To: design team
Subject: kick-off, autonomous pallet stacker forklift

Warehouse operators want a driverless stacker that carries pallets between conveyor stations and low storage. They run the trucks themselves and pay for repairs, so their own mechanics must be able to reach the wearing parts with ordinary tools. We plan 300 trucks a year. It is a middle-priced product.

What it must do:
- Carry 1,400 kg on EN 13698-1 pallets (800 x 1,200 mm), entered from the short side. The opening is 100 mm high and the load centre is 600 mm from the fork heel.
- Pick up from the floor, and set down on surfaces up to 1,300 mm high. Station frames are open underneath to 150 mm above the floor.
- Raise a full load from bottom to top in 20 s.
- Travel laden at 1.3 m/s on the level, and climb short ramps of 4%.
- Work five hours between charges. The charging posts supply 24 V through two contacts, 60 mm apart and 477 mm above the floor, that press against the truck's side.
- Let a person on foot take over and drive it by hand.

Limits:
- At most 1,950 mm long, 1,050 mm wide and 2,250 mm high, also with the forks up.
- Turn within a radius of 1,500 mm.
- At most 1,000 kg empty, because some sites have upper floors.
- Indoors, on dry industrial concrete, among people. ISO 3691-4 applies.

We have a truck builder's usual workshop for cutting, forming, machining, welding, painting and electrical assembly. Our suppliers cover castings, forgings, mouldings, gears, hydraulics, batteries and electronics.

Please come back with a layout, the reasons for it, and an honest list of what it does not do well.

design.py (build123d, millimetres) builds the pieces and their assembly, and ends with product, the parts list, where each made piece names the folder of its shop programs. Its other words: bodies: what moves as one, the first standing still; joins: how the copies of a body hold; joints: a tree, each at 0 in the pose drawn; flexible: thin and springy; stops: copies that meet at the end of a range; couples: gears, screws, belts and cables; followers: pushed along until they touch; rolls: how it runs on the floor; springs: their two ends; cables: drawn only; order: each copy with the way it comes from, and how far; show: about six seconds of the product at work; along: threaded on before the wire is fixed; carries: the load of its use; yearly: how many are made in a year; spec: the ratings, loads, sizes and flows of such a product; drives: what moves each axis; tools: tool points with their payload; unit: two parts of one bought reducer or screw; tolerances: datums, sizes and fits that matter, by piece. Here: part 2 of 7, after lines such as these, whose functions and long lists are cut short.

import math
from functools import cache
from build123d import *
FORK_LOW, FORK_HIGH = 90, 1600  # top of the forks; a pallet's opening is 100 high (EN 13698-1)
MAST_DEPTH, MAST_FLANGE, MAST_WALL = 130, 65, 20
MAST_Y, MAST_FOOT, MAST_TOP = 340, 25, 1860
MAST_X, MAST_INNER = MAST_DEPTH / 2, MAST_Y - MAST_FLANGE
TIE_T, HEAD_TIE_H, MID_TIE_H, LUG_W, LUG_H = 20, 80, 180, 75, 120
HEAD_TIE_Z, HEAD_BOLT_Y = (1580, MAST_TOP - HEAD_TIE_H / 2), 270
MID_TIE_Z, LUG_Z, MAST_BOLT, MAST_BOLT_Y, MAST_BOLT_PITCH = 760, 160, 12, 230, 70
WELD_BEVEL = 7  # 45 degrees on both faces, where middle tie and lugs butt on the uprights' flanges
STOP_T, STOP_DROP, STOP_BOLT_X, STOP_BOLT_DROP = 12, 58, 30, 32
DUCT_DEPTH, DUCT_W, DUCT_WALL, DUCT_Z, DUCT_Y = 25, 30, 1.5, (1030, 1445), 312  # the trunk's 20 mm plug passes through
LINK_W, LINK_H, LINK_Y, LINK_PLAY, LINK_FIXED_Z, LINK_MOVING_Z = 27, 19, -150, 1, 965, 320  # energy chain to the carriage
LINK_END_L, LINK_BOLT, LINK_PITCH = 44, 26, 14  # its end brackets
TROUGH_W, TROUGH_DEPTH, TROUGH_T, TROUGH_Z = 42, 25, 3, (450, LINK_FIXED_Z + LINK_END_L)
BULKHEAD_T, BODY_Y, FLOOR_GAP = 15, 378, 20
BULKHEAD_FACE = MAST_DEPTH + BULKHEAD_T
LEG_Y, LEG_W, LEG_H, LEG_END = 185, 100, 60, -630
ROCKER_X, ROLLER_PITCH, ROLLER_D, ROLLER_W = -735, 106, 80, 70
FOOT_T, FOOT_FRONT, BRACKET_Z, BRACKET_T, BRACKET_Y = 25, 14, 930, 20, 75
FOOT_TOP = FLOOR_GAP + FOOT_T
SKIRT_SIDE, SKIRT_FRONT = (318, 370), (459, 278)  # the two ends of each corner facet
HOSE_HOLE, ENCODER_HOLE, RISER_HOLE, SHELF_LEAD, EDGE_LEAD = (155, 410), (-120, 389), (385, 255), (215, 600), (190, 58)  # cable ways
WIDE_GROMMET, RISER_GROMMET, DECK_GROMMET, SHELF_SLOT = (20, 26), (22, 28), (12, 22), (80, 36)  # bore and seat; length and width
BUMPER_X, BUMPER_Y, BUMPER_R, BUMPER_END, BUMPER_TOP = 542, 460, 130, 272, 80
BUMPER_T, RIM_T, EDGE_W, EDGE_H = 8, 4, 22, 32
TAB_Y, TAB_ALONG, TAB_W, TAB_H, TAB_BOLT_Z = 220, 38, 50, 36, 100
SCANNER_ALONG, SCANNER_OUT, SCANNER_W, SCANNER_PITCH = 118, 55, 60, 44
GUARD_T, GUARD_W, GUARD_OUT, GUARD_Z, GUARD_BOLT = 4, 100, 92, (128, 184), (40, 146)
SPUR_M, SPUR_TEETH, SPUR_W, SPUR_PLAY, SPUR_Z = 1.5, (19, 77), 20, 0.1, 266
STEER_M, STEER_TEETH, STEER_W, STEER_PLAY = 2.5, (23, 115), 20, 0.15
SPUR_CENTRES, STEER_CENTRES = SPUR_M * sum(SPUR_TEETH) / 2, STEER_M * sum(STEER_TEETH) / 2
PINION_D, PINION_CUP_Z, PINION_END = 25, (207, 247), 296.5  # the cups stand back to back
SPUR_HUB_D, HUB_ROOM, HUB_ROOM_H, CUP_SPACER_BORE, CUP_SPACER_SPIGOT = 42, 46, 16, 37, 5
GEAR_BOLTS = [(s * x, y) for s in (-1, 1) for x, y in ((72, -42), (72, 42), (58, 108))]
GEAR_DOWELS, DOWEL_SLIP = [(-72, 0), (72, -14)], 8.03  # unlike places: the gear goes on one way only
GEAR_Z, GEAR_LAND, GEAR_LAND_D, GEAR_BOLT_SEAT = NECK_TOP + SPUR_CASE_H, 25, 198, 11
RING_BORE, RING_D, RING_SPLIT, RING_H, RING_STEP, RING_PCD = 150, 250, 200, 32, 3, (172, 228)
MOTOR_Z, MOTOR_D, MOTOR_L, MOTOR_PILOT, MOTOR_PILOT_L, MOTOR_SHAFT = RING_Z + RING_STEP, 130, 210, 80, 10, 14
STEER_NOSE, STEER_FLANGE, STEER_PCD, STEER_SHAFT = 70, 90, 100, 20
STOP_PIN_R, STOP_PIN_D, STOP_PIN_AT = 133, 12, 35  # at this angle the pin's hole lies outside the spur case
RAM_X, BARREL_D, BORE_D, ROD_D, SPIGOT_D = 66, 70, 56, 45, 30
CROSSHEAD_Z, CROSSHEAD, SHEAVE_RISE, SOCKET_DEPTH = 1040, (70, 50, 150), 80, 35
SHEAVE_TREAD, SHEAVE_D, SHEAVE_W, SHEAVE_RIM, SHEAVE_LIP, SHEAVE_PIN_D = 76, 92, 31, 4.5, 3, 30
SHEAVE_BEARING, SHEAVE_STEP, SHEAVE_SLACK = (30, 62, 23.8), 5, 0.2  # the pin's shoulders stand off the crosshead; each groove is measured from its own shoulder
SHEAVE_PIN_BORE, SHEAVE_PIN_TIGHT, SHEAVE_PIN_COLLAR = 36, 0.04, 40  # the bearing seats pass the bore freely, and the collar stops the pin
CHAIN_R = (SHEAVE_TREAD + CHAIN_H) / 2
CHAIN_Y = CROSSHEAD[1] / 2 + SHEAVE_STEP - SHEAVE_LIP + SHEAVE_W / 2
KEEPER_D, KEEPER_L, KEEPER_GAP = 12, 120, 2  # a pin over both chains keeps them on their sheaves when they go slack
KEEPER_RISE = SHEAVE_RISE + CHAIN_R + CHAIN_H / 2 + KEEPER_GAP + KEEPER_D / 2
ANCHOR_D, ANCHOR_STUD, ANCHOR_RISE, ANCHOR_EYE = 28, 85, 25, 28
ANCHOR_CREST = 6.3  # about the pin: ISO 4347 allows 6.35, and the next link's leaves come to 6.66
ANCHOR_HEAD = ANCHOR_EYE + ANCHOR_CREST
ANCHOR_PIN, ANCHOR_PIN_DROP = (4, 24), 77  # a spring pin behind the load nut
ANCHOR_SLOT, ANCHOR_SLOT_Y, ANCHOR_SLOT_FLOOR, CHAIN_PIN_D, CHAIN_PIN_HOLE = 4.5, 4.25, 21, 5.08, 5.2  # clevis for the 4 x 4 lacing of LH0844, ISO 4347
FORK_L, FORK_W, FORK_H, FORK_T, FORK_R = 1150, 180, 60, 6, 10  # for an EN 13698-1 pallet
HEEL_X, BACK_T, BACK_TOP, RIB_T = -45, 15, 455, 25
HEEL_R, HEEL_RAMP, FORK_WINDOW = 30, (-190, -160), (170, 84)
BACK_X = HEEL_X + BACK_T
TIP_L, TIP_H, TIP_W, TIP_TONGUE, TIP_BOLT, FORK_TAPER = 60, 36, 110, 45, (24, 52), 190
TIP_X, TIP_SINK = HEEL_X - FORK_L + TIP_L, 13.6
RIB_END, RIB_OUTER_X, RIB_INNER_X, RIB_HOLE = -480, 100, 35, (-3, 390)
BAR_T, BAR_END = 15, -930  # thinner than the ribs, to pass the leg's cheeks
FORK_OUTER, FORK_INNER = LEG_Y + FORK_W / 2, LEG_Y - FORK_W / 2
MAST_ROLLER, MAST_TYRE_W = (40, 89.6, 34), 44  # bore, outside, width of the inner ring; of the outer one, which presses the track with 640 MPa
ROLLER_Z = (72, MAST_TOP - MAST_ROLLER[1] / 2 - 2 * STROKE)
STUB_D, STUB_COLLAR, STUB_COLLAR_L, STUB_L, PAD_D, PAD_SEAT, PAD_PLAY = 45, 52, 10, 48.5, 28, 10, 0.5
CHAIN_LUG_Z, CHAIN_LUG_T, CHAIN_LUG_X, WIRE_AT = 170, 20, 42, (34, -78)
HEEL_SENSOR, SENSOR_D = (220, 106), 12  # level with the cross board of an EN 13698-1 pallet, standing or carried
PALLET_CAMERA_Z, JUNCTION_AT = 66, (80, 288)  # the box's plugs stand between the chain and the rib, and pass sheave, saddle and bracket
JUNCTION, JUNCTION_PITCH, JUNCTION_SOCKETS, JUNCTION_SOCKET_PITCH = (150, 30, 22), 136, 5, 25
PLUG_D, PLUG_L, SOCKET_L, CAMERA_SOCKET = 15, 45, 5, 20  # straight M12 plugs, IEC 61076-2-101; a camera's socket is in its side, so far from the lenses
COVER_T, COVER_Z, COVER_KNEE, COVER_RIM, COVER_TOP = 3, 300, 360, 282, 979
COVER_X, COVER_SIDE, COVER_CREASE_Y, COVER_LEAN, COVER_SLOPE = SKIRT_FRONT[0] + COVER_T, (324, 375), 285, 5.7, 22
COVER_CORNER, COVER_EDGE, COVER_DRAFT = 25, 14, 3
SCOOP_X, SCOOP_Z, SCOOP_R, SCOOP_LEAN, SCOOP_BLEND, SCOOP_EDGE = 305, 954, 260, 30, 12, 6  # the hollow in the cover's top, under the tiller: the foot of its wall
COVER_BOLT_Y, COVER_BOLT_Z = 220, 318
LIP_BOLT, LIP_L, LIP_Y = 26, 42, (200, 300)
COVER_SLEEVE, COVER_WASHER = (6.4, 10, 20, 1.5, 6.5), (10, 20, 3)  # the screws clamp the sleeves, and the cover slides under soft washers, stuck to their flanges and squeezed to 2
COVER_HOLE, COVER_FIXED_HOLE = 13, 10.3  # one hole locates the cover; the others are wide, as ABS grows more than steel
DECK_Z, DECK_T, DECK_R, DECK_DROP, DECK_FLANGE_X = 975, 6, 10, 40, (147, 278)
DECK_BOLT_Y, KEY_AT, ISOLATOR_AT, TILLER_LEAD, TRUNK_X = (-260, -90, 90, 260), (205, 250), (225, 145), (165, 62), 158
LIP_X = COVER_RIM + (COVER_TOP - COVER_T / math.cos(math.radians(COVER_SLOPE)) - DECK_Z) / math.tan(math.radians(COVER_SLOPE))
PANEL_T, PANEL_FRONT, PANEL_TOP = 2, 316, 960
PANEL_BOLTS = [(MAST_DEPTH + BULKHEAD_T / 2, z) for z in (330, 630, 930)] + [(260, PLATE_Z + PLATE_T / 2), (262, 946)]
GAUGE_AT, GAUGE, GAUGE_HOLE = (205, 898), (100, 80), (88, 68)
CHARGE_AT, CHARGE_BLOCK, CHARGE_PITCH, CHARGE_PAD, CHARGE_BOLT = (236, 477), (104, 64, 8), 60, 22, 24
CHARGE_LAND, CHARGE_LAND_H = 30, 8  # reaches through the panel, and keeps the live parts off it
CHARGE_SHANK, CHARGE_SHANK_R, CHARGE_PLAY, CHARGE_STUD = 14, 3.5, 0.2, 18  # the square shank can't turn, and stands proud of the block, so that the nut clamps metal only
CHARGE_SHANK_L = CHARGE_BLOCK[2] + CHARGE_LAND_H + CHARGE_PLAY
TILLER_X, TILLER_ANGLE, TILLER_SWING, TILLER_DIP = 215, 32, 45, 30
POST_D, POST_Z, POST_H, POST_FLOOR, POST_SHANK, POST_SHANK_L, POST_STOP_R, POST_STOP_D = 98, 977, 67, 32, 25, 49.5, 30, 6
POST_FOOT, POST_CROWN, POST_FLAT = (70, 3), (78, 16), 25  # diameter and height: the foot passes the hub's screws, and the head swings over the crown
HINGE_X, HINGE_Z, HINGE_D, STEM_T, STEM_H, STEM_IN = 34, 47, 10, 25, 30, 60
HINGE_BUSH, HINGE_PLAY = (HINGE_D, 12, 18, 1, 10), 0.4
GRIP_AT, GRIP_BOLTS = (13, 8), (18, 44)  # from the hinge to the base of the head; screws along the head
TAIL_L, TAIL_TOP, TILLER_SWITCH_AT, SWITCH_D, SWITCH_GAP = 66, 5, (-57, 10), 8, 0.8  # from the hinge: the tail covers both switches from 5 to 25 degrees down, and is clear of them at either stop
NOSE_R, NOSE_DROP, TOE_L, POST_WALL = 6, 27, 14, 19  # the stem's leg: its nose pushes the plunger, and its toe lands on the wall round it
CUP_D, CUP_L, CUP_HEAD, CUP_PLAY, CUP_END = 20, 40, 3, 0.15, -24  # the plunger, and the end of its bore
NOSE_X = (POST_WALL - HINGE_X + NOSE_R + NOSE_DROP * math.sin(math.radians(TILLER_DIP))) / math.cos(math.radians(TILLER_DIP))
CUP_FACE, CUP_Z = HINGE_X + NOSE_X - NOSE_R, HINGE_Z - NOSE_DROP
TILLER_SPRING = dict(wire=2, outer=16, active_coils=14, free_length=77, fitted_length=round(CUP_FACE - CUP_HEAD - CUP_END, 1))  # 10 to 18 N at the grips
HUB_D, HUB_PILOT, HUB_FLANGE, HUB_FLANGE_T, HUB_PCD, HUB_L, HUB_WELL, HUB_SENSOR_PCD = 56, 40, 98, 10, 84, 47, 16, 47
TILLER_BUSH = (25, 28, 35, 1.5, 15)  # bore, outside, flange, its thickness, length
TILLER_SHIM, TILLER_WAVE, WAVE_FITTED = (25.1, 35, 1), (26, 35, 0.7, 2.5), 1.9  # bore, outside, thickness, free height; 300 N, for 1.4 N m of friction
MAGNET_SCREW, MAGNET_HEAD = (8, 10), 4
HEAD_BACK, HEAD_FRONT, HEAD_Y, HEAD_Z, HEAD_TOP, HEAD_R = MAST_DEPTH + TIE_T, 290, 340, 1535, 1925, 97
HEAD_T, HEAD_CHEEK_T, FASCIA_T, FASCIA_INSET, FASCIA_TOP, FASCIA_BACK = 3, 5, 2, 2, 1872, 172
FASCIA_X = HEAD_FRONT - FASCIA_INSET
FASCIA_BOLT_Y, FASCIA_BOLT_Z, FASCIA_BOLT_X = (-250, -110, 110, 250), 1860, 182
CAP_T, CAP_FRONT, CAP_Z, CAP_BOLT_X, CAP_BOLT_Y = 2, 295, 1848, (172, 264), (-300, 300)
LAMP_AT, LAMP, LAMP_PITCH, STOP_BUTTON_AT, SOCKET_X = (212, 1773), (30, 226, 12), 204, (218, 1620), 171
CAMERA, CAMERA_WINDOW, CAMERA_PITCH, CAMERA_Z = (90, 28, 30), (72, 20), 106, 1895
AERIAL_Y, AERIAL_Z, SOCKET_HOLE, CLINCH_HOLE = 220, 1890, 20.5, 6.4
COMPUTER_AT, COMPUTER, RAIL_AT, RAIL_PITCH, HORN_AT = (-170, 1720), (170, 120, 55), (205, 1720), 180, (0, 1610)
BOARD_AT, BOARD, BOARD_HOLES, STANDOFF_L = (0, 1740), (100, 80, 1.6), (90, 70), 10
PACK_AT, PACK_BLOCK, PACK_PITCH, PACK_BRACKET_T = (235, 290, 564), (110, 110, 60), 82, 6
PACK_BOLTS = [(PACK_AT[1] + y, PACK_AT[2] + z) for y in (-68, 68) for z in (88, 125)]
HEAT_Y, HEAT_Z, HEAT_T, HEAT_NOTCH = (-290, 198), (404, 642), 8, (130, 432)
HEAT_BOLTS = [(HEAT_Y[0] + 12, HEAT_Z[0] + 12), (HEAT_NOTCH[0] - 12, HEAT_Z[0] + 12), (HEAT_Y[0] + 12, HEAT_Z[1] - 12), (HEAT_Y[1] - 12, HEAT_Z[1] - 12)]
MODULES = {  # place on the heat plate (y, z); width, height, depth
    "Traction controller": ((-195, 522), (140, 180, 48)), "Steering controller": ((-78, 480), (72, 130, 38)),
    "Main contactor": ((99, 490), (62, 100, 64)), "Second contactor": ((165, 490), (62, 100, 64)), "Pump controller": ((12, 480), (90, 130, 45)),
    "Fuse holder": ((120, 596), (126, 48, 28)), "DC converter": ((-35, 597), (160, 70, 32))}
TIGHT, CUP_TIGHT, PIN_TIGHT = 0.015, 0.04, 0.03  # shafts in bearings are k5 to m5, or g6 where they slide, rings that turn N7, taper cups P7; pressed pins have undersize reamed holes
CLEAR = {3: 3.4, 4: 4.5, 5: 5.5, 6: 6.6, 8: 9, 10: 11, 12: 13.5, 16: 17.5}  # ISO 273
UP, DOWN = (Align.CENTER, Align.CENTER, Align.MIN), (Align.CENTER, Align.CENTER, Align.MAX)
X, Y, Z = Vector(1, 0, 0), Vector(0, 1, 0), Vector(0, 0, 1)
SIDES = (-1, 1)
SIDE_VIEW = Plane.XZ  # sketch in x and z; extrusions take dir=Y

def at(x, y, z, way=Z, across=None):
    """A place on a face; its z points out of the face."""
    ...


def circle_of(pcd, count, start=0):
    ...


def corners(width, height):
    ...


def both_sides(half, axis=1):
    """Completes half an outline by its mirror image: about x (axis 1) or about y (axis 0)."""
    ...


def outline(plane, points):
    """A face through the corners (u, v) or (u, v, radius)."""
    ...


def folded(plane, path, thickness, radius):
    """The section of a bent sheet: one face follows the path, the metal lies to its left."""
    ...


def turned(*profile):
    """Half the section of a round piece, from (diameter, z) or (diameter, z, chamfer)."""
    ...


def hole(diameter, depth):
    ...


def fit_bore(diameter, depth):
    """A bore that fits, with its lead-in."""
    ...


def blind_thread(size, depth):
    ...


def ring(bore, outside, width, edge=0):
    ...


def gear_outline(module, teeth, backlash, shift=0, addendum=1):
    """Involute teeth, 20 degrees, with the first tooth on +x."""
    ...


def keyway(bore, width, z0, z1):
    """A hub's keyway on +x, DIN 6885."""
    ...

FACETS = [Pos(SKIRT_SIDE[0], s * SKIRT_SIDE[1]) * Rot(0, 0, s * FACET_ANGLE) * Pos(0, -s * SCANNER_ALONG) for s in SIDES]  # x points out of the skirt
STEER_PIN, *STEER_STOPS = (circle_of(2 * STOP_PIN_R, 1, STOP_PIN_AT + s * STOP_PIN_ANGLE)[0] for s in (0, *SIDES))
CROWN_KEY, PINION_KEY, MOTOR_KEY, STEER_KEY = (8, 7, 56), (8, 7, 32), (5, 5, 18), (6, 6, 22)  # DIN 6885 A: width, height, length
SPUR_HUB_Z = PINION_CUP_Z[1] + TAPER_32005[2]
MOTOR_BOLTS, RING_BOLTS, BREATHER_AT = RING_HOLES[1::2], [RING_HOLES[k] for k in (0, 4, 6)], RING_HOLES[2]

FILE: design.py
def make_spur_wheel():
    low, high = SPUR_HUB_Z - SPUR_Z, PINION_END + 0.5 - SPUR_Z
    with BuildPart() as part:
        extrude(gear_outline(SPUR_M, SPUR_TEETH[1], SPUR_PLAY), amount=SPUR_W)
        revolve(turned((0, low), (SPUR_HUB_D, low, 2), (SPUR_HUB_D, high, 1), (0, high)), Axis.Z)
        with Locations((0, 0, high)):
            hole(PINION_D, high - low)
        keyway(PINION_D, PINION_KEY[0], low, high)
    return part.part


def make_motor_pinion():
    with BuildPart() as part:
        extrude(gear_outline(SPUR_M, SPUR_TEETH[0], SPUR_PLAY), amount=SPUR_W + 2)
        Cylinder(MOTOR_SHAFT / 2, SPUR_W + 2, align=UP, mode=Mode.SUBTRACT)
        keyway(MOTOR_SHAFT, MOTOR_KEY[0], 0, SPUR_W + 2)
    return part.part


def make_steering_gear():
    """Also the lid of the spur case, the motor's pilot and the seat of the slewing ring."""
    top = GEAR_LAND + RING_STEP
    with BuildPart() as part:
        extrude(gear_outline(STEER_M, STEER_TEETH[1], STEER_PLAY), amount=STEER_W)
        revolve(turned((0, STEER_W), (GEAR_LAND_D, STEER_W), (GEAR_LAND_D, GEAR_LAND, 0.5), (RING_BORE - 0.05, GEAR_LAND), (RING_BORE - 0.05, top, 0.5), (0, top)), Axis.Z)
        revolve(turned((0, 0), (MOTOR_PILOT, 0), (MOTOR_PILOT, top - 2), (MOTOR_PILOT + 1.5, top), (0, top)), Axis.Z, mode=Mode.SUBTRACT)
        with Locations([(x, y, top) for x, y in GEAR_BOLTS]):
            hole(15, top - GEAR_BOLT_SEAT)
            hole(CLEAR[8], top)
        with Locations([(x, y, GEAR_LAND) for x, y in RING_BOLTS + MOTOR_BOLTS]):
            blind_thread(8, 16)
        with Locations(at(0, SPUR_CENTRES, 0, -Z)):
            hole(HUB_ROOM, HUB_ROOM_H)  # over the spur wheel's hub, where no oil is thrown
        with Locations((*BREATHER_AT, GEAR_LAND)):
            hole(8, GEAR_LAND - HUB_ROOM_H)
        with Locations([at(x, y, 0, -Z) for x, y in GEAR_DOWELS]):
            hole(DOWEL_SLIP, 12)
        with Locations((*STEER_PIN, STEER_W)):
            hole(STOP_PIN_D - PIN_TIGHT, STEER_W)
    return part.part


def make_steering_pinion():
    with BuildPart() as part:
        extrude(gear_outline(STEER_M, STEER_TEETH[0], STEER_PLAY), amount=STEER_W + 4)
        Cylinder(STEER_SHAFT / 2, STEER_W + 4, align=UP, mode=Mode.SUBTRACT)
        keyway(STEER_SHAFT, STEER_KEY[0], 0, STEER_W + 4)
    return part.part


# ---------------------------------------------------------------- mast and lift

def make_mast_upright():
    half, length = MAST_DEPTH / 2, MAST_TOP - MAST_FOOT
    with BuildPart() as part:
        extrude(outline(Plane.XY, both_sides([(half, 0), (half, MAST_FLANGE), (half - MAST_WALL, MAST_FLANGE), (half - MAST_WALL, MAST_WALL)], 0)), amount=length)
        with Locations([at(s * STOP_BOLT_X, 0, length - STOP_BOLT_DROP, -Y) for s in SIDES]):
            hole(10, MAST_WALL)
    return part.part


def make_head_tie():
    with BuildPart() as part:
        with BuildSketch(Plane.YZ):
            RectangleRounded(2 * MAST_Y - 20, HEAD_TIE_H, 5)
            with Locations([(s * HEAD_BOLT_Y, 0) for s in SIDES]):
                Circle(10 / 2, mode=Mode.SUBTRACT)
        extrude(amount=TIE_T)
    return part.part


def make_middle_tie():
    """Both ends are bevelled for their welds to the uprights."""
    with BuildPart() as part:
        with BuildSketch(Plane.YZ):
            Rectangle(2 * MAST_INNER, MID_TIE_H)
            with Locations(corners(2 * MAST_BOLT_Y, MAST_BOLT_PITCH)):
                Circle(CLEAR[MAST_BOLT] / 2, mode=Mode.SUBTRACT)
        extrude(amount=TIE_T)
        chamfer(part.edges().filter_by(Axis.Z), WELD_BEVEL)
    return part.part


def make_mast_lug():
    """Its origin is on the edge that is bevelled and welded to the upright."""
    with BuildPart() as part:
        with BuildSketch(Plane.YZ):
            add(outline(Plane.XY, both_sides([(0, LUG_H / 2), (LUG_W, LUG_H / 2, 20)])))
            with Locations([(MAST_INNER - MAST_BOLT_Y, s * MAST_BOLT_PITCH / 2) for s in SIDES]):
                Circle(CLEAR[MAST_BOLT] / 2, mode=Mode.SUBTRACT)
        extrude(amount=TIE_T / 2, both=True)
        chamfer(part.edges().filter_by(Axis.Z).group_by(Axis.Y)[0], WELD_BEVEL)
    return part.part


def make_cable_duct():
    with BuildPart() as part:
        with BuildSketch():
            RectangleRounded(DUCT_DEPTH, DUCT_W, 2 * DUCT_WALL)
            RectangleRounded(DUCT_DEPTH - 2 * DUCT_WALL, DUCT_W - 2 * DUCT_WALL, DUCT_WALL, mode=Mode.SUBTRACT)
        extrude(amount=DUCT_Z[1] - DUCT_Z[0])
    return part.part


def link_bolts(z):
    """The two screws of an end bracket whose link end is at z."""
    return [(LINK_Y + s * LINK_PITCH / 2, z + LINK_BOLT) for s in SIDES]


def make_cable_trough():
    """Guides the energy chain's fixed leg and carries its end; its origin is on the middle tie's face."""
    half = TROUGH_W / 2
    with BuildPart() as part:
        extrude(folded(Plane.XY.offset(TROUGH_Z[0]), [(-TROUGH_DEPTH, -half), (0, -half), (0, half), (-TROUGH_DEPTH, half)], TROUGH_T, TROUGH_T), amount=TROUGH_Z[1] - TROUGH_Z[0])
        with Locations([at(0, y - LINK_Y, z, X) for y, z in link_bolts(LINK_FIXED_Z)]):
            hole(4, TROUGH_T)
    return part.part


def make_top_stop():
    """An angle that closes the upright's end; the carriage's upper roller meets it."""
    leg = STOP_DROP + STOP_T
    with BuildPart() as part:
        extrude(outline(Plane.YZ, [(0, 0), (leg, 0), (leg, STOP_T), (STOP_T, STOP_T), (STOP_T, leg), (0, leg)]), amount=MAST_DEPTH / 2, both=True)
        with Locations([at(s * STOP_BOLT_X, 0, STOP_T + STOP_BOLT_DROP, -Y) for s in SIDES]):
            hole(CLEAR[10], STOP_T)
    return part.part


def make_crosshead():
    length, width, height = CROSSHEAD
    with BuildPart() as part:
        extrude(outline(SIDE_VIEW, both_sides([(length / 2, 0, 3), (length / 2, height, 20)], 0)), amount=width / 2, both=True)
        with Locations(at(0, width / 2, SHEAVE_RISE, Y)):
            fit_bore(SHEAVE_PIN_BORE, width)
        with Locations(at(0, width / 2, KEEPER_RISE, Y)):
            hole(KEEPER_D - PIN_TIGHT, width)
        with Locations(at(0, 0, 0, -Z)):
            fit_bore(SPIGOT_D, SOCKET_DEPTH)
        with Locations(at(length / 2, 0, SOCKET_DEPTH / 2, X)):
            hole(8, length / 2)
    return part.part


SHEAVE_SEAT = CROSSHEAD[1] / 2 + SHEAVE_STEP
SHEAVE_CLIP = SHEAVE_SEAT + SHEAVE_BEARING[2] + SHEAVE_SLACK


def make_sheave_pin():
    """Each bearing lies between a shoulder and a circlip of its own."""
    d, body, groove, collar = SHEAVE_PIN_D + TIGHT, SHEAVE_PIN_BORE + SHEAVE_PIN_TIGHT, 28.6, CROSSHEAD[1] / 2  # DIN 471
    seat = [(d, SHEAVE_SEAT), (d, SHEAVE_CLIP), (groove, SHEAVE_CLIP), (groove, SHEAVE_CLIP + 1.6), (d, SHEAVE_CLIP + 1.6), (d, SHEAVE_CLIP + 5, 1), (0, SHEAVE_CLIP + 5)]
    with BuildPart() as part:
        revolve(turned((body, -SHEAVE_SEAT, 0.5), (body, collar), (SHEAVE_PIN_COLLAR, collar), (SHEAVE_PIN_COLLAR, SHEAVE_SEAT, 0.5), *both_sides(seat)), Axis.Z)
    return part.part


def make_sheave():
    seat, clip = SHEAVE_BEARING[1] - TIGHT, SHEAVE_LIP + SHEAVE_BEARING[2]
    with BuildPart() as part:
        revolve(turned((55, 0), (SHEAVE_D, 0, 1), (SHEAVE_D, SHEAVE_RIM), (SHEAVE_TREAD, SHEAVE_RIM), (SHEAVE_TREAD, SHEAVE_W - SHEAVE_RIM), (SHEAVE_D, SHEAVE_W - SHEAVE_RIM), (SHEAVE_D, SHEAVE_W, 1),
                       (seat, SHEAVE_W, 0.5), (seat, clip + 2.15), (65, clip + 2.15), (65, clip), (seat, clip), (seat, SHEAVE_LIP), (55, SHEAVE_LIP)), Axis.Z)  # groove to DIN 472
    return part.part


ANCHOR_PROFILE = [(0, -ANCHOR_STUD), (16, -ANCHOR_STUD, 1.5), (16, 0), (ANCHOR_D, 0, 1), (ANCHOR_D, ANCHOR_HEAD + 0.5, 1), (0, ANCHOR_HEAD + 0.5)]
ANCHOR_RIDGE = ANCHOR_EYE + ANCHOR_CREST * math.sqrt(2)
ANCHOR_GABLE = [(-ANCHOR_D, ANCHOR_RIDGE - ANCHOR_D), (0, ANCHOR_RIDGE, ANCHOR_CREST), (ANCHOR_D, ANCHOR_RIDGE - ANCHOR_D), (0, ANCHOR_RIDGE + ANCHOR_D)]  # what is milled away


def make_chain_anchor():
    """Each slot takes a pair of leaves, so the pin is sheared in four places; the next link swings 45 degrees each way over the crest. The nuts on the stud set the forks' height."""
    with BuildPart() as part:
        revolve(turned(*ANCHOR_PROFILE), Axis.Z)
        extrude(outline(SIDE_VIEW, ANCHOR_GABLE), amount=ANCHOR_D, both=True, mode=Mode.SUBTRACT)
        with Locations([(0, s * ANCHOR_SLOT_Y, ANCHOR_SLOT_FLOOR) for s in SIDES]):
            Box(ANCHOR_D, ANCHOR_SLOT, ANCHOR_HEAD, align=UP, mode=Mode.SUBTRACT)
        with Locations(at(0, ANCHOR_D / 2, ANCHOR_EYE, Y)):
            hole(CHAIN_PIN_HOLE, ANCHOR_D)
        with Locations(at(0, ANCHOR_D / 2, -ANCHOR_PIN_DROP, Y)):
            hole(ANCHOR_PIN[0], ANCHOR_D)
    return part.part


# ---------------------------------------------------------------- carriage

FORK_UNDER, RIB_TOP = FORK_LOW - FORK_H, FORK_LOW - FORK_T - FORK_R
TONGUE_Y = FORK_W / 2 - FORK_T - RIB_T  # half the width between a fork's ribs


def make_fork():
    """A channel that straddles the leg; its origin is on top, at the tip's end. Near the heel the ribs take its flanges' place, and only the web runs on between them."""
    half, notch, end = FORK_W / 2, HEEL_RAMP[0] - TIP_X, BACK_X - TIP_X
    with BuildPart() as part:
        extrude(folded(Plane.YZ, [(half, -FORK_H), (half, 0), (-half, 0), (-half, -FORK_H)], FORK_T, FORK_R), amount=end)
        extrude(outline(SIDE_VIEW, [(0, -TIP_H), (0, -FORK_H), (FORK_TAPER, -FORK_H)]), amount=FORK_W, both=True, mode=Mode.SUBTRACT)
        for s in SIDES:
            extrude(outline(Plane.XY, [(notch, s * half), (notch, s * TONGUE_Y, 12), (end, s * TONGUE_Y), (end, s * half)]), amount=-FORK_H, mode=Mode.SUBTRACT)
        with BuildSketch():
            with Locations((ROCKER_X - TIP_X, 0)):
                RectangleRounded(*FORK_WINDOW, 20)  # the load rollers rise into it as the rocker tilts
        extrude(amount=-FORK_T, mode=Mode.SUBTRACT)
        with Locations([(TIP_BOLT[0], s * TIP_BOLT[1]) for s in SIDES]):
            CounterSinkHole(CLEAR[6] / 2, TIP_SINK / 2, FORK_T, 90)
    return part.part


def make_fork_bar():
    """Carries a rib on toward the tip."""
    with BuildPart() as part:
        extrude(outline(SIDE_VIEW, [(RIB_END, FORK_UNDER), (RIB_END, RIB_TOP), (BAR_END, RIB_TOP), (BAR_END, FORK_UNDER + 15), (BAR_END + 60, FORK_UNDER)]), amount=BAR_T / 2, both=True)
    return part.part


def rib_blade():
    """At the heel it has the fork's whole depth, and turns up in one radius."""
    return [(BACK_X, FORK_LOW, HEEL_R), (HEEL_RAMP[1], FORK_LOW, 20), (HEEL_RAMP[0], RIB_TOP), (RIB_END, RIB_TOP), (RIB_END, FORK_UNDER)]


def make_outer_rib():
    """Stiffens the fork, and stands up between the uprights to carry two rollers."""
    with BuildPart() as part:
        with BuildSketch(SIDE_VIEW):
            add(outline(Plane.XY, [*rib_blade(), (RIB_OUTER_X, FORK_UNDER, 15), (RIB_OUTER_X, ROLLER_Z[1] + 45, 20), (0, BACK_TOP, 10), (BACK_X, BACK_TOP)]))
            with Locations([(MAST_X, z) for z in ROLLER_Z]):
                Circle(STUB_D / 2 + 0.15, mode=Mode.SUBTRACT)
        extrude(amount=RIB_T / 2, both=True)
    return part.part


def make_inner_rib():
    """Its step lands on the foot plate."""
    with BuildPart() as part:
        with BuildSketch(SIDE_VIEW):
            add(outline(Plane.XY, [*rib_blade(), (FOOT_FRONT - 5, FORK_UNDER), (FOOT_FRONT - 5, FOOT_TOP, 2), (RIB_INNER_X, FOOT_TOP), (RIB_INNER_X, BACK_TOP - 50, 20), (0, BACK_TOP, 10), (BACK_X, BACK_TOP)]))
            with Locations(RIB_HOLE):
                Circle(RISER_GROMMET[1] / 2, mode=Mode.SUBTRACT)
        extrude(amount=RIB_T / 2, both=True)
    return part.part


JUNCTION_BOLTS = [(JUNCTION_AT[0], JUNCTION_AT[1] + s * JUNCTION_PITCH / 2) for s in SIDES]
PALLET_CAMERA_BOLTS = [(s * CAMERA_PITCH / 2, PALLET_CAMERA_Z) for s in SIDES]


def make_carriage_plate():
    """Its lower edge is notched for the ribs' heels."""
    middle, heel = FORK_INNER + FORK_T - 0.5, FORK_LOW + HEEL_R
    inner, outer = LEG_Y - TONGUE_Y + 0.5, LEG_Y + TONGUE_Y - 0.5
    with BuildPart() as part:
        with BuildSketch(Plane.YZ):
            add(outline(Plane.XY, both_sides([(middle, FORK_UNDER + 10, 10), (middle, heel, 5), (inner, heel, 5), (inner, FORK_LOW), (outer, FORK_LOW), (outer, heel, 5), (FORK_OUTER, heel), (FORK_OUTER, BACK_TOP, 20)], 0)))
            with Locations((0, PALLET_CAMERA_Z)):
                RectangleRounded(*CAMERA_WINDOW, 5, mode=Mode.SUBTRACT)
            with Locations([(s * LEG_Y, BACK_TOP - 35) for s in SIDES]):
                SlotOverall(90, 22, mode=Mode.SUBTRACT)  # for the slings
            with Locations([(s * HEEL_SENSOR[0], HEEL_SENSOR[1]) for s in SIDES]):
                Circle(SENSOR_D / 2, mode=Mode.SUBTRACT)
            with Locations(JUNCTION_BOLTS + PALLET_CAMERA_BOLTS):
                Circle(5 / 2, mode=Mode.SUBTRACT)
            with Locations(link_bolts(LINK_MOVING_Z)):
                Circle(4 / 2, mode=Mode.SUBTRACT)
        extrude(amount=BACK_T)
    return part.part


def make_chain_lug():
    with BuildPart() as part:
        with BuildSketch():
            add(outline(Plane.XY, both_sides([(BACK_X, FORK_INNER + FORK_T), (CHAIN_LUG_X, FORK_INNER + FORK_T, 5)])))
            with Locations((RAM_X, 0)):
                Circle(BARREL_D / 2 + 6, mode=Mode.SUBTRACT)
            with Locations([(RAM_X - CHAIN_R, s * CHAIN_Y) for s in SIDES]):
                Circle(CLEAR[16] / 2, mode=Mode.SUBTRACT)
            with Locations((BACK_X + 24, 0)):
                Circle(PLUG_D / 2 + 1, mode=Mode.SUBTRACT)  # the pallet camera's plug passes
            with Locations(WIRE_AT):
                Circle(5 / 2, mode=Mode.SUBTRACT)
        extrude(amount=CHAIN_LUG_T)
    return part.part


STUB_CLIP = STUB_COLLAR_L + MAST_ROLLER[2]
STUB_Y = FORK_OUTER - FORK_T


def make_roller_stub():
    d = MAST_ROLLER[0] + TIGHT
    with BuildPart() as part:
        revolve(turned((0, -RIB_T + 5), (STUB_D, -RIB_T + 5, 1), (STUB_D, 0), (STUB_COLLAR, 0), (STUB_COLLAR, STUB_COLLAR_L, 1), (d, STUB_COLLAR_L), (d, STUB_CLIP), (37.5, STUB_CLIP), (37.5, STUB_CLIP + 1.85),
                       (d, STUB_CLIP + 1.85), (d, STUB_L, 0.5), (PAD_D, STUB_L, 0.5), (PAD_D, STUB_L - PAD_SEAT), (0, STUB_L - PAD_SEAT)), Axis.Z)  # groove to DIN 471
    return part.part


def make_thrust_pad():
    """Slides on the upright's web and takes the carriage's side load."""
    length = MAST_Y - MAST_WALL - PAD_PLAY - (STUB_Y + STUB_L - PAD_SEAT)
    with BuildPart() as part:
        revolve(turned((0, 0), (PAD_D + 0.08, 0, 1), (PAD_D + 0.08, length, 1), (0, length)), Axis.Z)
    return part.part


TIP_WALL, TIP_SENSOR_Z, TIP_POCKET, TIP_ROOF, TONGUE_W = 18, -23, 50, 10, 132
TIP_OUTLINE = both_sides([(-TIP_L, TIP_W / 2, 15), (-12, FORK_W / 2, 15), (0, FORK_W / 2), (0, TONGUE_W / 2, 9), (TIP_TONGUE, TONGUE_W / 2, 8)])


def make_fork_tip():
    """Its origin is on top, where it meets the fork."""
    with BuildPart() as part:
        extrude(outline(Plane.XY, TIP_OUTLINE), amount=-TIP_H)
        Box(TIP_TONGUE, FORK_W, FORK_T, align=(Align.MIN, Align.CENTER, Align.MAX), mode=Mode.SUBTRACT)
        extrude(outline(Plane.XY.offset(-TIP_H), both_sides([(TIP_WALL - TIP_L, TIP_POCKET / 2, 9), (TIP_TONGUE, TIP_POCKET / 2)])), amount=TIP_H - TIP_ROOF, mode=Mode.SUBTRACT)
        with Locations(at(-TIP_L, 0, TIP_SENSOR_Z, -X)):
            hole(SENSOR_D, TIP_WALL)
        with Locations([(TIP_BOLT[0], s * TIP_BOLT[1], -FORK_T) for s in SIDES]):
            blind_thread(6, 14)
    return part.part


# ---------------------------------------------------------------- bumper

RIM_X, RIM_Y, RIM_R = BUMPER_X - EDGE_W, BUMPER_Y - EDGE_W, BUMPER_R - EDGE_W
SCANNERS = [f * Pos(SCANNER_OUT, 0, BUMPER_TOP) for f in FACETS]
SCANNER_BOLTS = [(s * SCANNER_PITCH / 2, s * SCANNER_PITCH / 2) for s in SIDES]


def make_bumper_plate():
    inner = [(SKIRT_FRONT[0], SKIRT_FRONT[1] + 2), (SKIRT_SIDE[0] + 1, SKIRT_SIDE[1] + 2), (BUMPER_END, SKIRT_SIDE[1] + 2)]
    with BuildPart() as part:
        extrude(outline(Plane.XY, both_sides([*inner, (BUMPER_END, RIM_Y), (RIM_X, RIM_Y, RIM_R)])), amount=-BUMPER_T)
        with Locations([place * Pos(x, y, -BUMPER_TOP) for place in SCANNERS for x, y in SCANNER_BOLTS]):
            hole(CLEAR[5], BUMPER_T)
    return part.part


def make_bumper_rim():
    with BuildPart() as part:
        extrude(folded(Plane.XY, both_sides([(BUMPER_END, -RIM_Y), (RIM_X, -RIM_Y)]), RIM_T, RIM_R - RIM_T), amount=EDGE_H - BUMPER_T)
        with Locations(at(RIM_X, EDGE_LEAD[0], EDGE_LEAD[1] - BUMPER_TOP + EDGE_H, X)):
            hole(10, RIM_T)  # for the safety edge's lead
    return part.part


def make_bumper_tab():
    with BuildPart() as part:
        with BuildSketch(Plane.YZ):
            add(outline(Plane.XY, both_sides([(TAB_W / 2, 0), (TAB_W / 2, TAB_H, 12)], 0)))
            with Locations((0, TAB_BOLT_Z - BUMPER_TOP)):
                Circle(10 / 2, mode=Mode.SUBTRACT)
        extrude(amount=BUMPER_T)
    return part.part


def make_scanner_guard():
    with BuildPart() as part:
        extrude(folded(SIDE_VIEW, [(GUARD_OUT, GUARD_Z[1]), (0, GUARD_Z[1]), (0, GUARD_Z[0])], GUARD_T, GUARD_T), amount=GUARD_W / 2, both=True)
        fillet(part.edges().filter_by(Axis.Z).group_by(Axis.X)[-1], 25)
        with Locations([at(GUARD_T, s * GUARD_BOLT[0] / 2, GUARD_BOLT[1], X) for s in SIDES]):
            hole(CLEAR[6], GUARD_T)
    return part.part


# ---------------------------------------------------------------- body covers

LIP = Pos(LIP_X, 0, DECK_Z) * Rot(0, COVER_SLOPE, 0)  # the deck's two sloping lips, on which the cover lies
SCOOP = Pos(SCOOP_X, 0, SCOOP_Z) * Rot(0, COVER_DRAFT, 0) * Pos(SCOOP_R, 0, 0)


def cover_body(inset, rim=COVER_RIM, foot=COVER_Z):
    """The cover's skin as a solid, less inset all round: upright at the foot, leaning above, with two corner facets and a sloping top with a hollow in it."""
    def plan(z):
        front = COVER_X - max(z - COVER_KNEE, 0) * math.tan(math.radians(COVER_LEAN)) - inset
        flare = (COVER_SIDE[0] - rim) * math.tan(math.radians(COVER_DRAFT))
        return outline(Plane.XY.offset(z), both_sides([(rim, COVER_SIDE[1] - inset + flare), (COVER_SIDE[0] - 0.35 * inset, COVER_SIDE[1] - inset, COVER_CORNER - inset), (front, COVER_CREASE_Y - 0.5 * inset, COVER_CORNER - inset)]))

    roof = Plane(LIP * Pos(0, 0, COVER_T - inset))
    with BuildPart() as part:
        loft([plan(z) for z in (foot, COVER_KNEE, COVER_TOP + 40)], ruled=True)
        split(bisect_by=roof, keep=Keep.BOTTOM)
        top = part.faces().sort_by(Axis(roof.origin, roof.z_dir))[-1]
        fillet([edge for edge in top.edges() if edge.center().X > rim + 1], COVER_EDGE - inset)
        foot_r, rise = SCOOP_R + inset * math.tan(math.radians(45 - SCOOP_LEAN / 2)), COVER_TOP - SCOOP_Z + 40
        section = outline(Plane.XZ, [(0, -inset), (foot_r, -inset, SCOOP_BLEND + inset), (foot_r + rise * math.tan(math.radians(SCOOP_LEAN)), rise - inset), (0, rise - inset)])
        add(SCOOP * Solid.revolve(section, 360, Axis.Z), mode=Mode.SUBTRACT)
        top = max((face for face in part.faces().filter_by(GeomType.PLANE) if face.normal_at().dot(roof.z_dir) > 0.9999), key=lambda face: face.area)
        fillet(top.inner_wires()[0].edges(), SCOOP_EDGE - inset)
    return part.part


COVER_BOLTS = [at(COVER_X, s * COVER_BOLT_Y, COVER_BOLT_Z, X) for s in SIDES] + [LIP * Pos(LIP_BOLT, s * COVER_BOLT_Y, COVER_T) for s in SIDES]
COVER_SLEEVES = [place * Pos(0, 0, COVER_SLEEVE[4] - COVER_SLEEVE[3] - COVER_T) for place in COVER_BOLTS]


def make_body_cover():
    with BuildPart() as part:
        add(cover_body(0))
        add(cover_body(COVER_T, COVER_RIM - 5, COVER_Z - 5), mode=Mode.SUBTRACT)
        *sliding, fixed = [place * Pos(0, 0, 1) for place in COVER_BOLTS]
        with Locations(sliding):
            hole(COVER_HOLE, COVER_T + 2)
        with Locations(fixed):
            hole(COVER_FIXED_HOLE, COVER_T + 2)
    return part.part


HUB_BOLTS = [(TILLER_X + x, y) for x, y in circle_of(HUB_PCD, 4, 45)]
DECK_LEADS = [*((TILLER_LEAD[0], s * TILLER_LEAD[1]) for s in SIDES), *((TRUNK_X, s * DUCT_Y) for s in SIDES), (TRUNK_X, LINK_Y), ISOLATOR_AT]

def make_top_deck():
    slope, slot = math.radians(COVER_SLOPE), math.degrees(0.2 / POST_STOP_R)
    with BuildPart() as part:
        extrude(folded(Plane.YZ.offset(DECK_FLANGE_X[0]), [(BODY_Y, -DECK_DROP), (BODY_Y, 0), (-BODY_Y, 0), (-BODY_Y, -DECK_DROP)], DECK_T, DECK_R), amount=DECK_FLANGE_X[1] - DECK_FLANGE_X[0])
        for s in SIDES:
            extrude(folded(SIDE_VIEW.offset(-s * LIP_Y[0]), [(LIP_X + LIP_L * math.cos(slope), -LIP_L * math.sin(slope)), (LIP_X, 0), (TILLER_X, 0)], DECK_T, DECK_R), amount=LIP_Y[1] - LIP_Y[0], dir=s * Y)
        extrude(outline(Plane.XY, both_sides([(TILLER_X, LIP_Y[0] - DECK_T), (COVER_RIM + 2, LIP_Y[0] - DECK_T, 2)])), amount=-DECK_T)
        extrude(outline(Plane.XY, both_sides([(MAST_DEPTH - 3, MAST_INNER - 8), (MAST_DEPTH + 1, MAST_INNER - 4), (MAST_DEPTH + 1, BODY_Y - 4 * DECK_T, 3), (TILLER_X, BODY_Y - 4 * DECK_T)])), amount=-DECK_T)
        with Locations([(MAST_DEPTH + BULKHEAD_T / 2, y) for y in DECK_BOLT_Y] + HUB_BOLTS):
            hole(CLEAR[6], DECK_T)
        with Locations([at(PANEL_BOLTS[-1][0], s * BODY_Y, PANEL_BOLTS[-1][1] - DECK_Z, s * Y) for s in SIDES] + [Pos(0, 0, -DECK_Z) * LIP * Pos(LIP_BOLT, s * COVER_BOLT_Y) for s in SIDES]):
            hole(6, DECK_T)
        with BuildSketch():
            with Locations((TILLER_X, 0)):
                Circle(HUB_PILOT / 2 + 0.15)
            SlotArc(Edge.make_circle(POST_STOP_R, Plane((TILLER_X, 0, 0)), 180 - TILLER_SWING + slot, 180 + TILLER_SWING - slot), POST_STOP_D + 0.4)
            with Locations(KEY_AT):
                Circle(22.3 / 2)  # IEC 60947-5-1
            with Locations(DECK_LEADS):
                Circle(DECK_GROMMET[1] / 2)  # plugs pass, and a split grommet closes it
        extrude(amount=-DECK_T, mode=Mode.SUBTRACT)
    return part.part


CHARGE_PADS = [(CHARGE_AT[0] + s * CHARGE_PITCH / 2, CHARGE_AT[1]) for s in SIDES]
CHARGE_BOLTS = [(CHARGE_AT[0], CHARGE_AT[1] + s * CHARGE_BOLT) for s in SIDES]


def make_side_panel():
    with BuildPart() as part:
        with BuildSketch(SIDE_VIEW):
            add(outline(Plane.XY, [(MAST_DEPTH, COVER_Z, 3), (PANEL_FRONT, COVER_Z, 3), (PANEL_FRONT, PANEL_TOP - 8, 5), (COVER_RIM, PANEL_TOP, 20), (MAST_DEPTH, PANEL_TOP, 3)]))
            with Locations(PANEL_BOLTS):
                Circle(7.5 / 2, mode=Mode.SUBTRACT)
        extrude(amount=PANEL_T)
    return part.part


def make_charging_panel():
    with BuildPart() as part:
        add(make_side_panel())
        with BuildSketch(SIDE_VIEW):
            with Locations(GAUGE_AT):
                RectangleRounded(GAUGE_HOLE[0] + 0.6, GAUGE_HOLE[1] + 0.6, 2)
            with Locations(CHARGE_AT):
                SlotCenterToCenter(CHARGE_PITCH, CHARGE_LAND + 1)
            with Locations(CHARGE_BOLTS):
                Circle(CLEAR[5] / 2)
        extrude(amount=PANEL_T, mode=Mode.SUBTRACT)
    return part.part


def make_contact_block():
    """z = 0 lies on the panel."""
    with BuildPart() as part:
        with BuildSketch():
            RectangleRounded(*CHARGE_BLOCK[:2], 6)
            with Locations([(0, s * CHARGE_BOLT) for s in SIDES]):
                Circle(CLEAR[5] / 2, mode=Mode.SUBTRACT)
        extrude(amount=CHARGE_BLOCK[2])
        with BuildSketch():
            SlotCenterToCenter(CHARGE_PITCH, CHARGE_LAND)
        extrude(amount=-CHARGE_LAND_H)
        with BuildSketch():
            with Locations([(s * CHARGE_PITCH / 2, 0) for s in SIDES]):
                RectangleRounded(CHARGE_SHANK + CHARGE_PLAY, CHARGE_SHANK + CHARGE_PLAY, CHARGE_SHANK_R)
        extrude(amount=CHARGE_SHANK_L, both=True, mode=Mode.SUBTRACT)
    return part.part


def contact_profile(shank):
    end = -CHARGE_SHANK_L - CHARGE_STUD
    return turned((0, end), (8, end, 1), (8, -CHARGE_SHANK_L), (shank, -CHARGE_SHANK_L), (shank, 0), (CHARGE_PAD, 0), (CHARGE_PAD, 4, 1.5), (0, 4))


def make_charging_contact():
    with BuildPart() as part:
        revolve(contact_profile(CHARGE_SHANK - 1), Axis.Z)
        with BuildSketch():
            RectangleRounded(CHARGE_SHANK, CHARGE_SHANK, CHARGE_SHANK_R)
        extrude(amount=-CHARGE_SHANK_L)
    return part.part


def module_bolts(name):
    width, height, _ = MODULES[name][1]
    holes = corners(width - 14, height - 14)
    return holes if "Traction" in name else holes[1:3]


def make_heat_plate():
    with BuildPart() as part:
        with BuildSketch(Plane.YZ):
            add(outline(Plane.XY, [(HEAT_Y[0], HEAT_Z[0], 6), (HEAT_NOTCH[0], HEAT_Z[0], 6), (*HEAT_NOTCH, 6), (HEAT_Y[1], HEAT_NOTCH[1], 6), (HEAT_Y[1], HEAT_Z[1], 6), (HEAT_Y[0], HEAT_Z[1], 6)]))
            with Locations(HEAT_BOLTS):
                Circle(CLEAR[8] / 2, mode=Mode.SUBTRACT)
            with Locations([(y + u, z + v) for name, ((y, z), _) in MODULES.items() for u, v in module_bolts(name)]):
                Circle(5 / 2, mode=Mode.SUBTRACT)
        extrude(amount=HEAT_T)
    return part.part


PACK_STANDOFF = PACK_AT[0] - PACK_BLOCK[0] / 2 - BULKHEAD_FACE


def make_pack_bracket():
    """An offset plate that holds the power pack's manifold off the bulkhead; z = 0 is the manifold's underside."""
    t, top = PACK_BRACKET_T, PACK_BOLTS[-1][1] - PACK_AT[2] + 15
    with BuildPart() as part:
        extrude(folded(SIDE_VIEW, [(0, top), (0, 50), (PACK_STANDOFF - t, 50), (PACK_STANDOFF - t, 0)], t, 8), amount=PACK_BOLTS[-1][0] - PACK_AT[1] + 12, both=True)
        with Locations([at(t, y - PACK_AT[1], z - PACK_AT[2], X) for y, z in PACK_BOLTS]):
            hole(CLEAR[8], t)
        with Locations([at(PACK_STANDOFF, s * PACK_PITCH / 2, 18, X) for s in SIDES]):
            hole(CLEAR[10], t)
    return part.part


# ---------------------------------------------------------------- tiller

def make_tiller_hub():
    """z = 0 lies against the deck's underside."""
    top, bore = POST_Z - TILLER_BUSH[3] - DECK_Z + DECK_T, TILLER_BUSH[1]
    with BuildPart() as part:
        revolve(turned((bore, top, 0.5), (HUB_PILOT, top, 0.5), (HUB_PILOT, 0), (HUB_FLANGE, 0, 0.5), (HUB_FLANGE, -HUB_FLANGE_T, 0.5), (HUB_D, -HUB_FLANGE_T), (HUB_D, -HUB_L, 0.5), (38, -HUB_L), (38, HUB_WELL - HUB_L), (bore, HUB_WELL - HUB_L, 0.5)), Axis.Z)
        with Locations(circle_of(HUB_PCD, 4, 45)):
            hole(6, HUB_FLANGE_T)
        with Locations([at(x, y, -HUB_L, -Z) for x, y in circle_of(HUB_SENSOR_PCD, 2, 90)]):
            blind_thread(4, 10)
    return part.part


BUSH_FACE = DECK_Z - DECK_T - HUB_L + HUB_WELL - TILLER_BUSH[3] - POST_Z  # of the lower bush's flange
POST_CLIP = BUSH_FACE - 2 * TILLER_SHIM[2] - WAVE_FITTED + 0.1
POST_JOURNAL, POST_SLOT = POST_SHANK - 0.06, STEM_T + 2 * HINGE_BUSH[3] + HINGE_PLAY
SWITCH_X, SWITCH_Z = HINGE_X + TILLER_SWITCH_AT[0], HINGE_Z + TILLER_SWITCH_AT[1]
POST_PROFILE = [(0, -POST_SHANK_L), (POST_JOURNAL, -POST_SHANK_L, 1), (POST_JOURNAL, POST_CLIP - 1.3), (23.9, POST_CLIP - 1.3), (23.9, POST_CLIP), (POST_JOURNAL, POST_CLIP),  # groove to DIN 471
                (POST_JOURNAL, 0), (POST_FOOT[0], 0, 0.5), POST_FOOT, (POST_D, POST_FOOT[1], 1), (POST_D, POST_H - POST_CROWN[1]), (POST_CROWN[0], POST_H), (0, POST_H)]


def make_tiller_post():
    with BuildPart() as part:
        revolve(turned(*POST_PROFILE), Axis.Z)
        with Locations((0, 0, POST_FLOOR)):
            Box(POST_D, POST_SLOT, POST_H, align=UP, mode=Mode.SUBTRACT)
        with Locations((POST_WALL, 0, 0)):
            Box(POST_D, POST_SLOT, POST_H, align=(Align.MIN, Align.CENTER, Align.MIN), mode=Mode.SUBTRACT)
        with Locations([(0, s * (POST_FLAT + POST_D / 2), POST_FLOOR) for s in SIDES]):
            Box(POST_D, POST_D, POST_H, align=UP, mode=Mode.SUBTRACT)  # for the switches' nuts
        with Locations([at(SWITCH_X, s * POST_FLAT, SWITCH_Z, s * Y) for s in SIDES]):
            hole(SWITCH_D, POST_FLAT - POST_SLOT / 2)
        with Locations(at(0, 0, -POST_SHANK_L, -Z)):
            blind_thread(MAGNET_SCREW[0], MAGNET_SCREW[1] + 3)
        with Locations(at(HINGE_X, POST_FLAT, HINGE_Z, Y)):
            hole(HINGE_D - PIN_TIGHT, 2 * POST_FLAT)
        with Locations(at(POST_WALL, 0, CUP_Z, X)):
            hole(CUP_D, POST_WALL - CUP_END)
        with Locations((-POST_STOP_R, 0, POST_FLOOR)):
            hole(POST_STOP_D - PIN_TIGHT, POST_FLOOR)
    return part.part


GRIP = Pos(GRIP_AT[0], 0, GRIP_AT[1]) * Rot(0, -TILLER_ANGLE, 0)  # the tiller head, seen from the hinge


def make_tiller_stem():
    """Its origin is the hinge. Let go, its tail lies on the post; pressed right down, the toe of its leg meets the post's wall."""
    angle, dip, floor = math.radians(TILLER_ANGLE), math.radians(TILLER_DIP), POST_FLOOR - HINGE_Z
    root, lower, upper = (tuple((GRIP * Pos(x, 0, s * STEM_H / 2)).position)[::2] for x, s in ((-2, -1), (STEM_IN, -1), (STEM_IN, 1)))
    knee = upper[0] - (upper[1] - TAIL_TOP) / math.tan(angle), TAIL_TOP
    nose, down, back = Vector(NOSE_X, -NOSE_DROP), Vector(math.sin(dip), -math.cos(dip)), Vector(-math.cos(dip), -math.sin(dip))
    ball = nose + back * NOSE_R - down * NOSE_R * math.tan(dip)  # a corner of twice the dip, rounded about the nose's centre
    toe, waist = nose + back * NOSE_R + down * TOE_L, ball.X + (floor - ball.Y) * math.tan(dip)
    with BuildPart() as part:
        extrude(outline(SIDE_VIEW, [(-TAIL_L, floor, 2), (waist, floor, 3), (ball.X, ball.Y, NOSE_R), (toe.X, toe.Y, 2), (root[0], toe.Y + 6, 6), (*root, 2), (*lower, 3), (*upper, 3), (*knee, 20), (-TAIL_L, TAIL_TOP, 2)]), amount=STEM_T / 2, both=True)
        with Locations(at(0, STEM_T / 2, 0, Y)):
            hole(HINGE_BUSH[1] - PIN_TIGHT, STEM_T)
        with Locations([GRIP * at(x, 0, -STEM_H / 2, -Z) for x in GRIP_BOLTS]):
            blind_thread(8, 16)
    return part.part


def make_tiller_plunger():
    """A cup over the spring; z = 0 is its face, and the hole in it lets the air out."""
    d, bore = CUP_D - CUP_PLAY, TILLER_SPRING["outer"] + 1
    with BuildPart() as part:
        revolve(turned((3, 0), (d, 0, 0.5), (d, -CUP_L, 0.5), (bore, -CUP_L), (bore, -CUP_HEAD), (3, -CUP_HEAD)), Axis.Z)
    return part.part


def make_tiller_spring():
    return ring(TILLER_SPRING["outer"] - 2 * TILLER_SPRING["wire"], TILLER_SPRING["outer"], TILLER_SPRING["fitted_length"])


# ---------------------------------------------------------------- head

HEAD_FLOOR = HEAD_Z + FASCIA_INSET + FASCIA_T
HEAD_BOLTS = [(s * HEAD_BOLT_Y, z) for s in SIDES for z in HEAD_TIE_Z]
COMPUTER_BOLTS = [(COMPUTER_AT[0] + u, COMPUTER_AT[1] + v) for u, v in corners(COMPUTER[0] - 14, COMPUTER[1] - 14)]
RAIL_BOLTS = [(RAIL_AT[0] + s * RAIL_PITCH / 2, RAIL_AT[1]) for s in SIDES]
HORN_BOLTS = [(HORN_AT[0] + s * 38, HORN_AT[1] + 30) for s in SIDES]
BOARD_BOLTS = [(BOARD_AT[0] + u, BOARD_AT[1] + v) for u, v in corners(*BOARD_HOLES)]
BACK_NUTS = [*(at(0, y, z, -X) for y, z in COMPUTER_BOLTS + RAIL_BOLTS + HORN_BOLTS), *(at(FASCIA_BOLT_X - HEAD_BACK, y, HEAD_FLOOR + HEAD_T) for y in FASCIA_BOLT_Y),
             *(at(CAP_BOLT_X[0] - HEAD_BACK, y, HEAD_TOP - HEAD_T, -Z) for y in CAP_BOLT_Y)]


def make_head_back():
    lip = FASCIA_BOLT_X + 10 - HEAD_BACK
    with BuildPart() as part:
        extrude(folded(SIDE_VIEW, [(lip, HEAD_TOP), (0, HEAD_TOP), (0, HEAD_FLOOR), (lip, HEAD_FLOOR)], HEAD_T, HEAD_T), amount=HEAD_Y, both=True)
        for size, places in ((CLEAR[10], HEAD_BOLTS), (3, BOARD_BOLTS), (12.5, [(s * AERIAL_Y, AERIAL_Z) for s in SIDES])):
            with Locations([at(HEAD_T, y, z, X) for y, z in places]):
                hole(size, HEAD_T)
        with BuildSketch(Plane.YZ):
            with Locations((0, AERIAL_Z)), GridLocations(16, 1, 13, 1):
                SlotOverall(30, 6, rotation=90)  # lets the sound and the computer's heat out
        extrude(amount=HEAD_T, mode=Mode.SUBTRACT)
        with Locations(BACK_NUTS):
            hole(CLINCH_HOLE, HEAD_T)
        with Locations([at(SOCKET_X - HEAD_BACK, s * DUCT_Y, HEAD_FLOOR + HEAD_T) for s in SIDES]):
            hole(SOCKET_HOLE, HEAD_T)
    return part.part


LAMP_BOLTS = [(LAMP_AT[0], LAMP_AT[1] + s * LAMP_PITCH / 2) for s in SIDES]


def make_head_cheek():
    with BuildPart() as part:
        with BuildSketch(SIDE_VIEW):
            add(outline(Plane.XY, [(HEAD_BACK, HEAD_Z, 3), (HEAD_FRONT, HEAD_Z, HEAD_R), (HEAD_FRONT, HEAD_TOP, 3), (HEAD_BACK, HEAD_TOP)]))
            with Locations(STOP_BUTTON_AT):
                Circle(22.3 / 2, mode=Mode.SUBTRACT)  # IEC 60947-5-1
            with Locations(LAMP_AT):
                Circle(10 / 2, mode=Mode.SUBTRACT)
            with Locations(LAMP_BOLTS):
                Circle(4 / 2, mode=Mode.SUBTRACT)
        extrude(amount=HEAD_CHEEK_T / 2, both=True)
    return part.part


RAIL_X = FASCIA_X - FASCIA_T
RAIL_NUTS = [*(at(-HEAD_T, y, FASCIA_BOLT_Z - HEAD_TOP, -X) for y in FASCIA_BOLT_Y), *(at(CAP_BOLT_X[1] - RAIL_X, y, -HEAD_T, -Z) for y in CAP_BOLT_Y), *(at(0, s * CAMERA_PITCH / 2, CAMERA_Z - HEAD_TOP, X) for s in SIDES)]


def make_head_rail():
    """Its origin is the front top edge."""
    with BuildPart() as part:
        extrude(folded(SIDE_VIEW, [(0, CAP_Z - HEAD_TOP), (0, 0), (CAP_BOLT_X[1] - 12 - RAIL_X, 0)], HEAD_T, HEAD_T), amount=HEAD_Y, both=True)
        with Locations(RAIL_NUTS):
            hole(CLINCH_HOLE, HEAD_T)
        with BuildSketch(Plane.YZ):
            with Locations((0, CAMERA_Z - HEAD_TOP)):
                RectangleRounded(*CAMERA_WINDOW, 5)
        extrude(amount=-HEAD_T, mode=Mode.SUBTRACT)
    return part.part
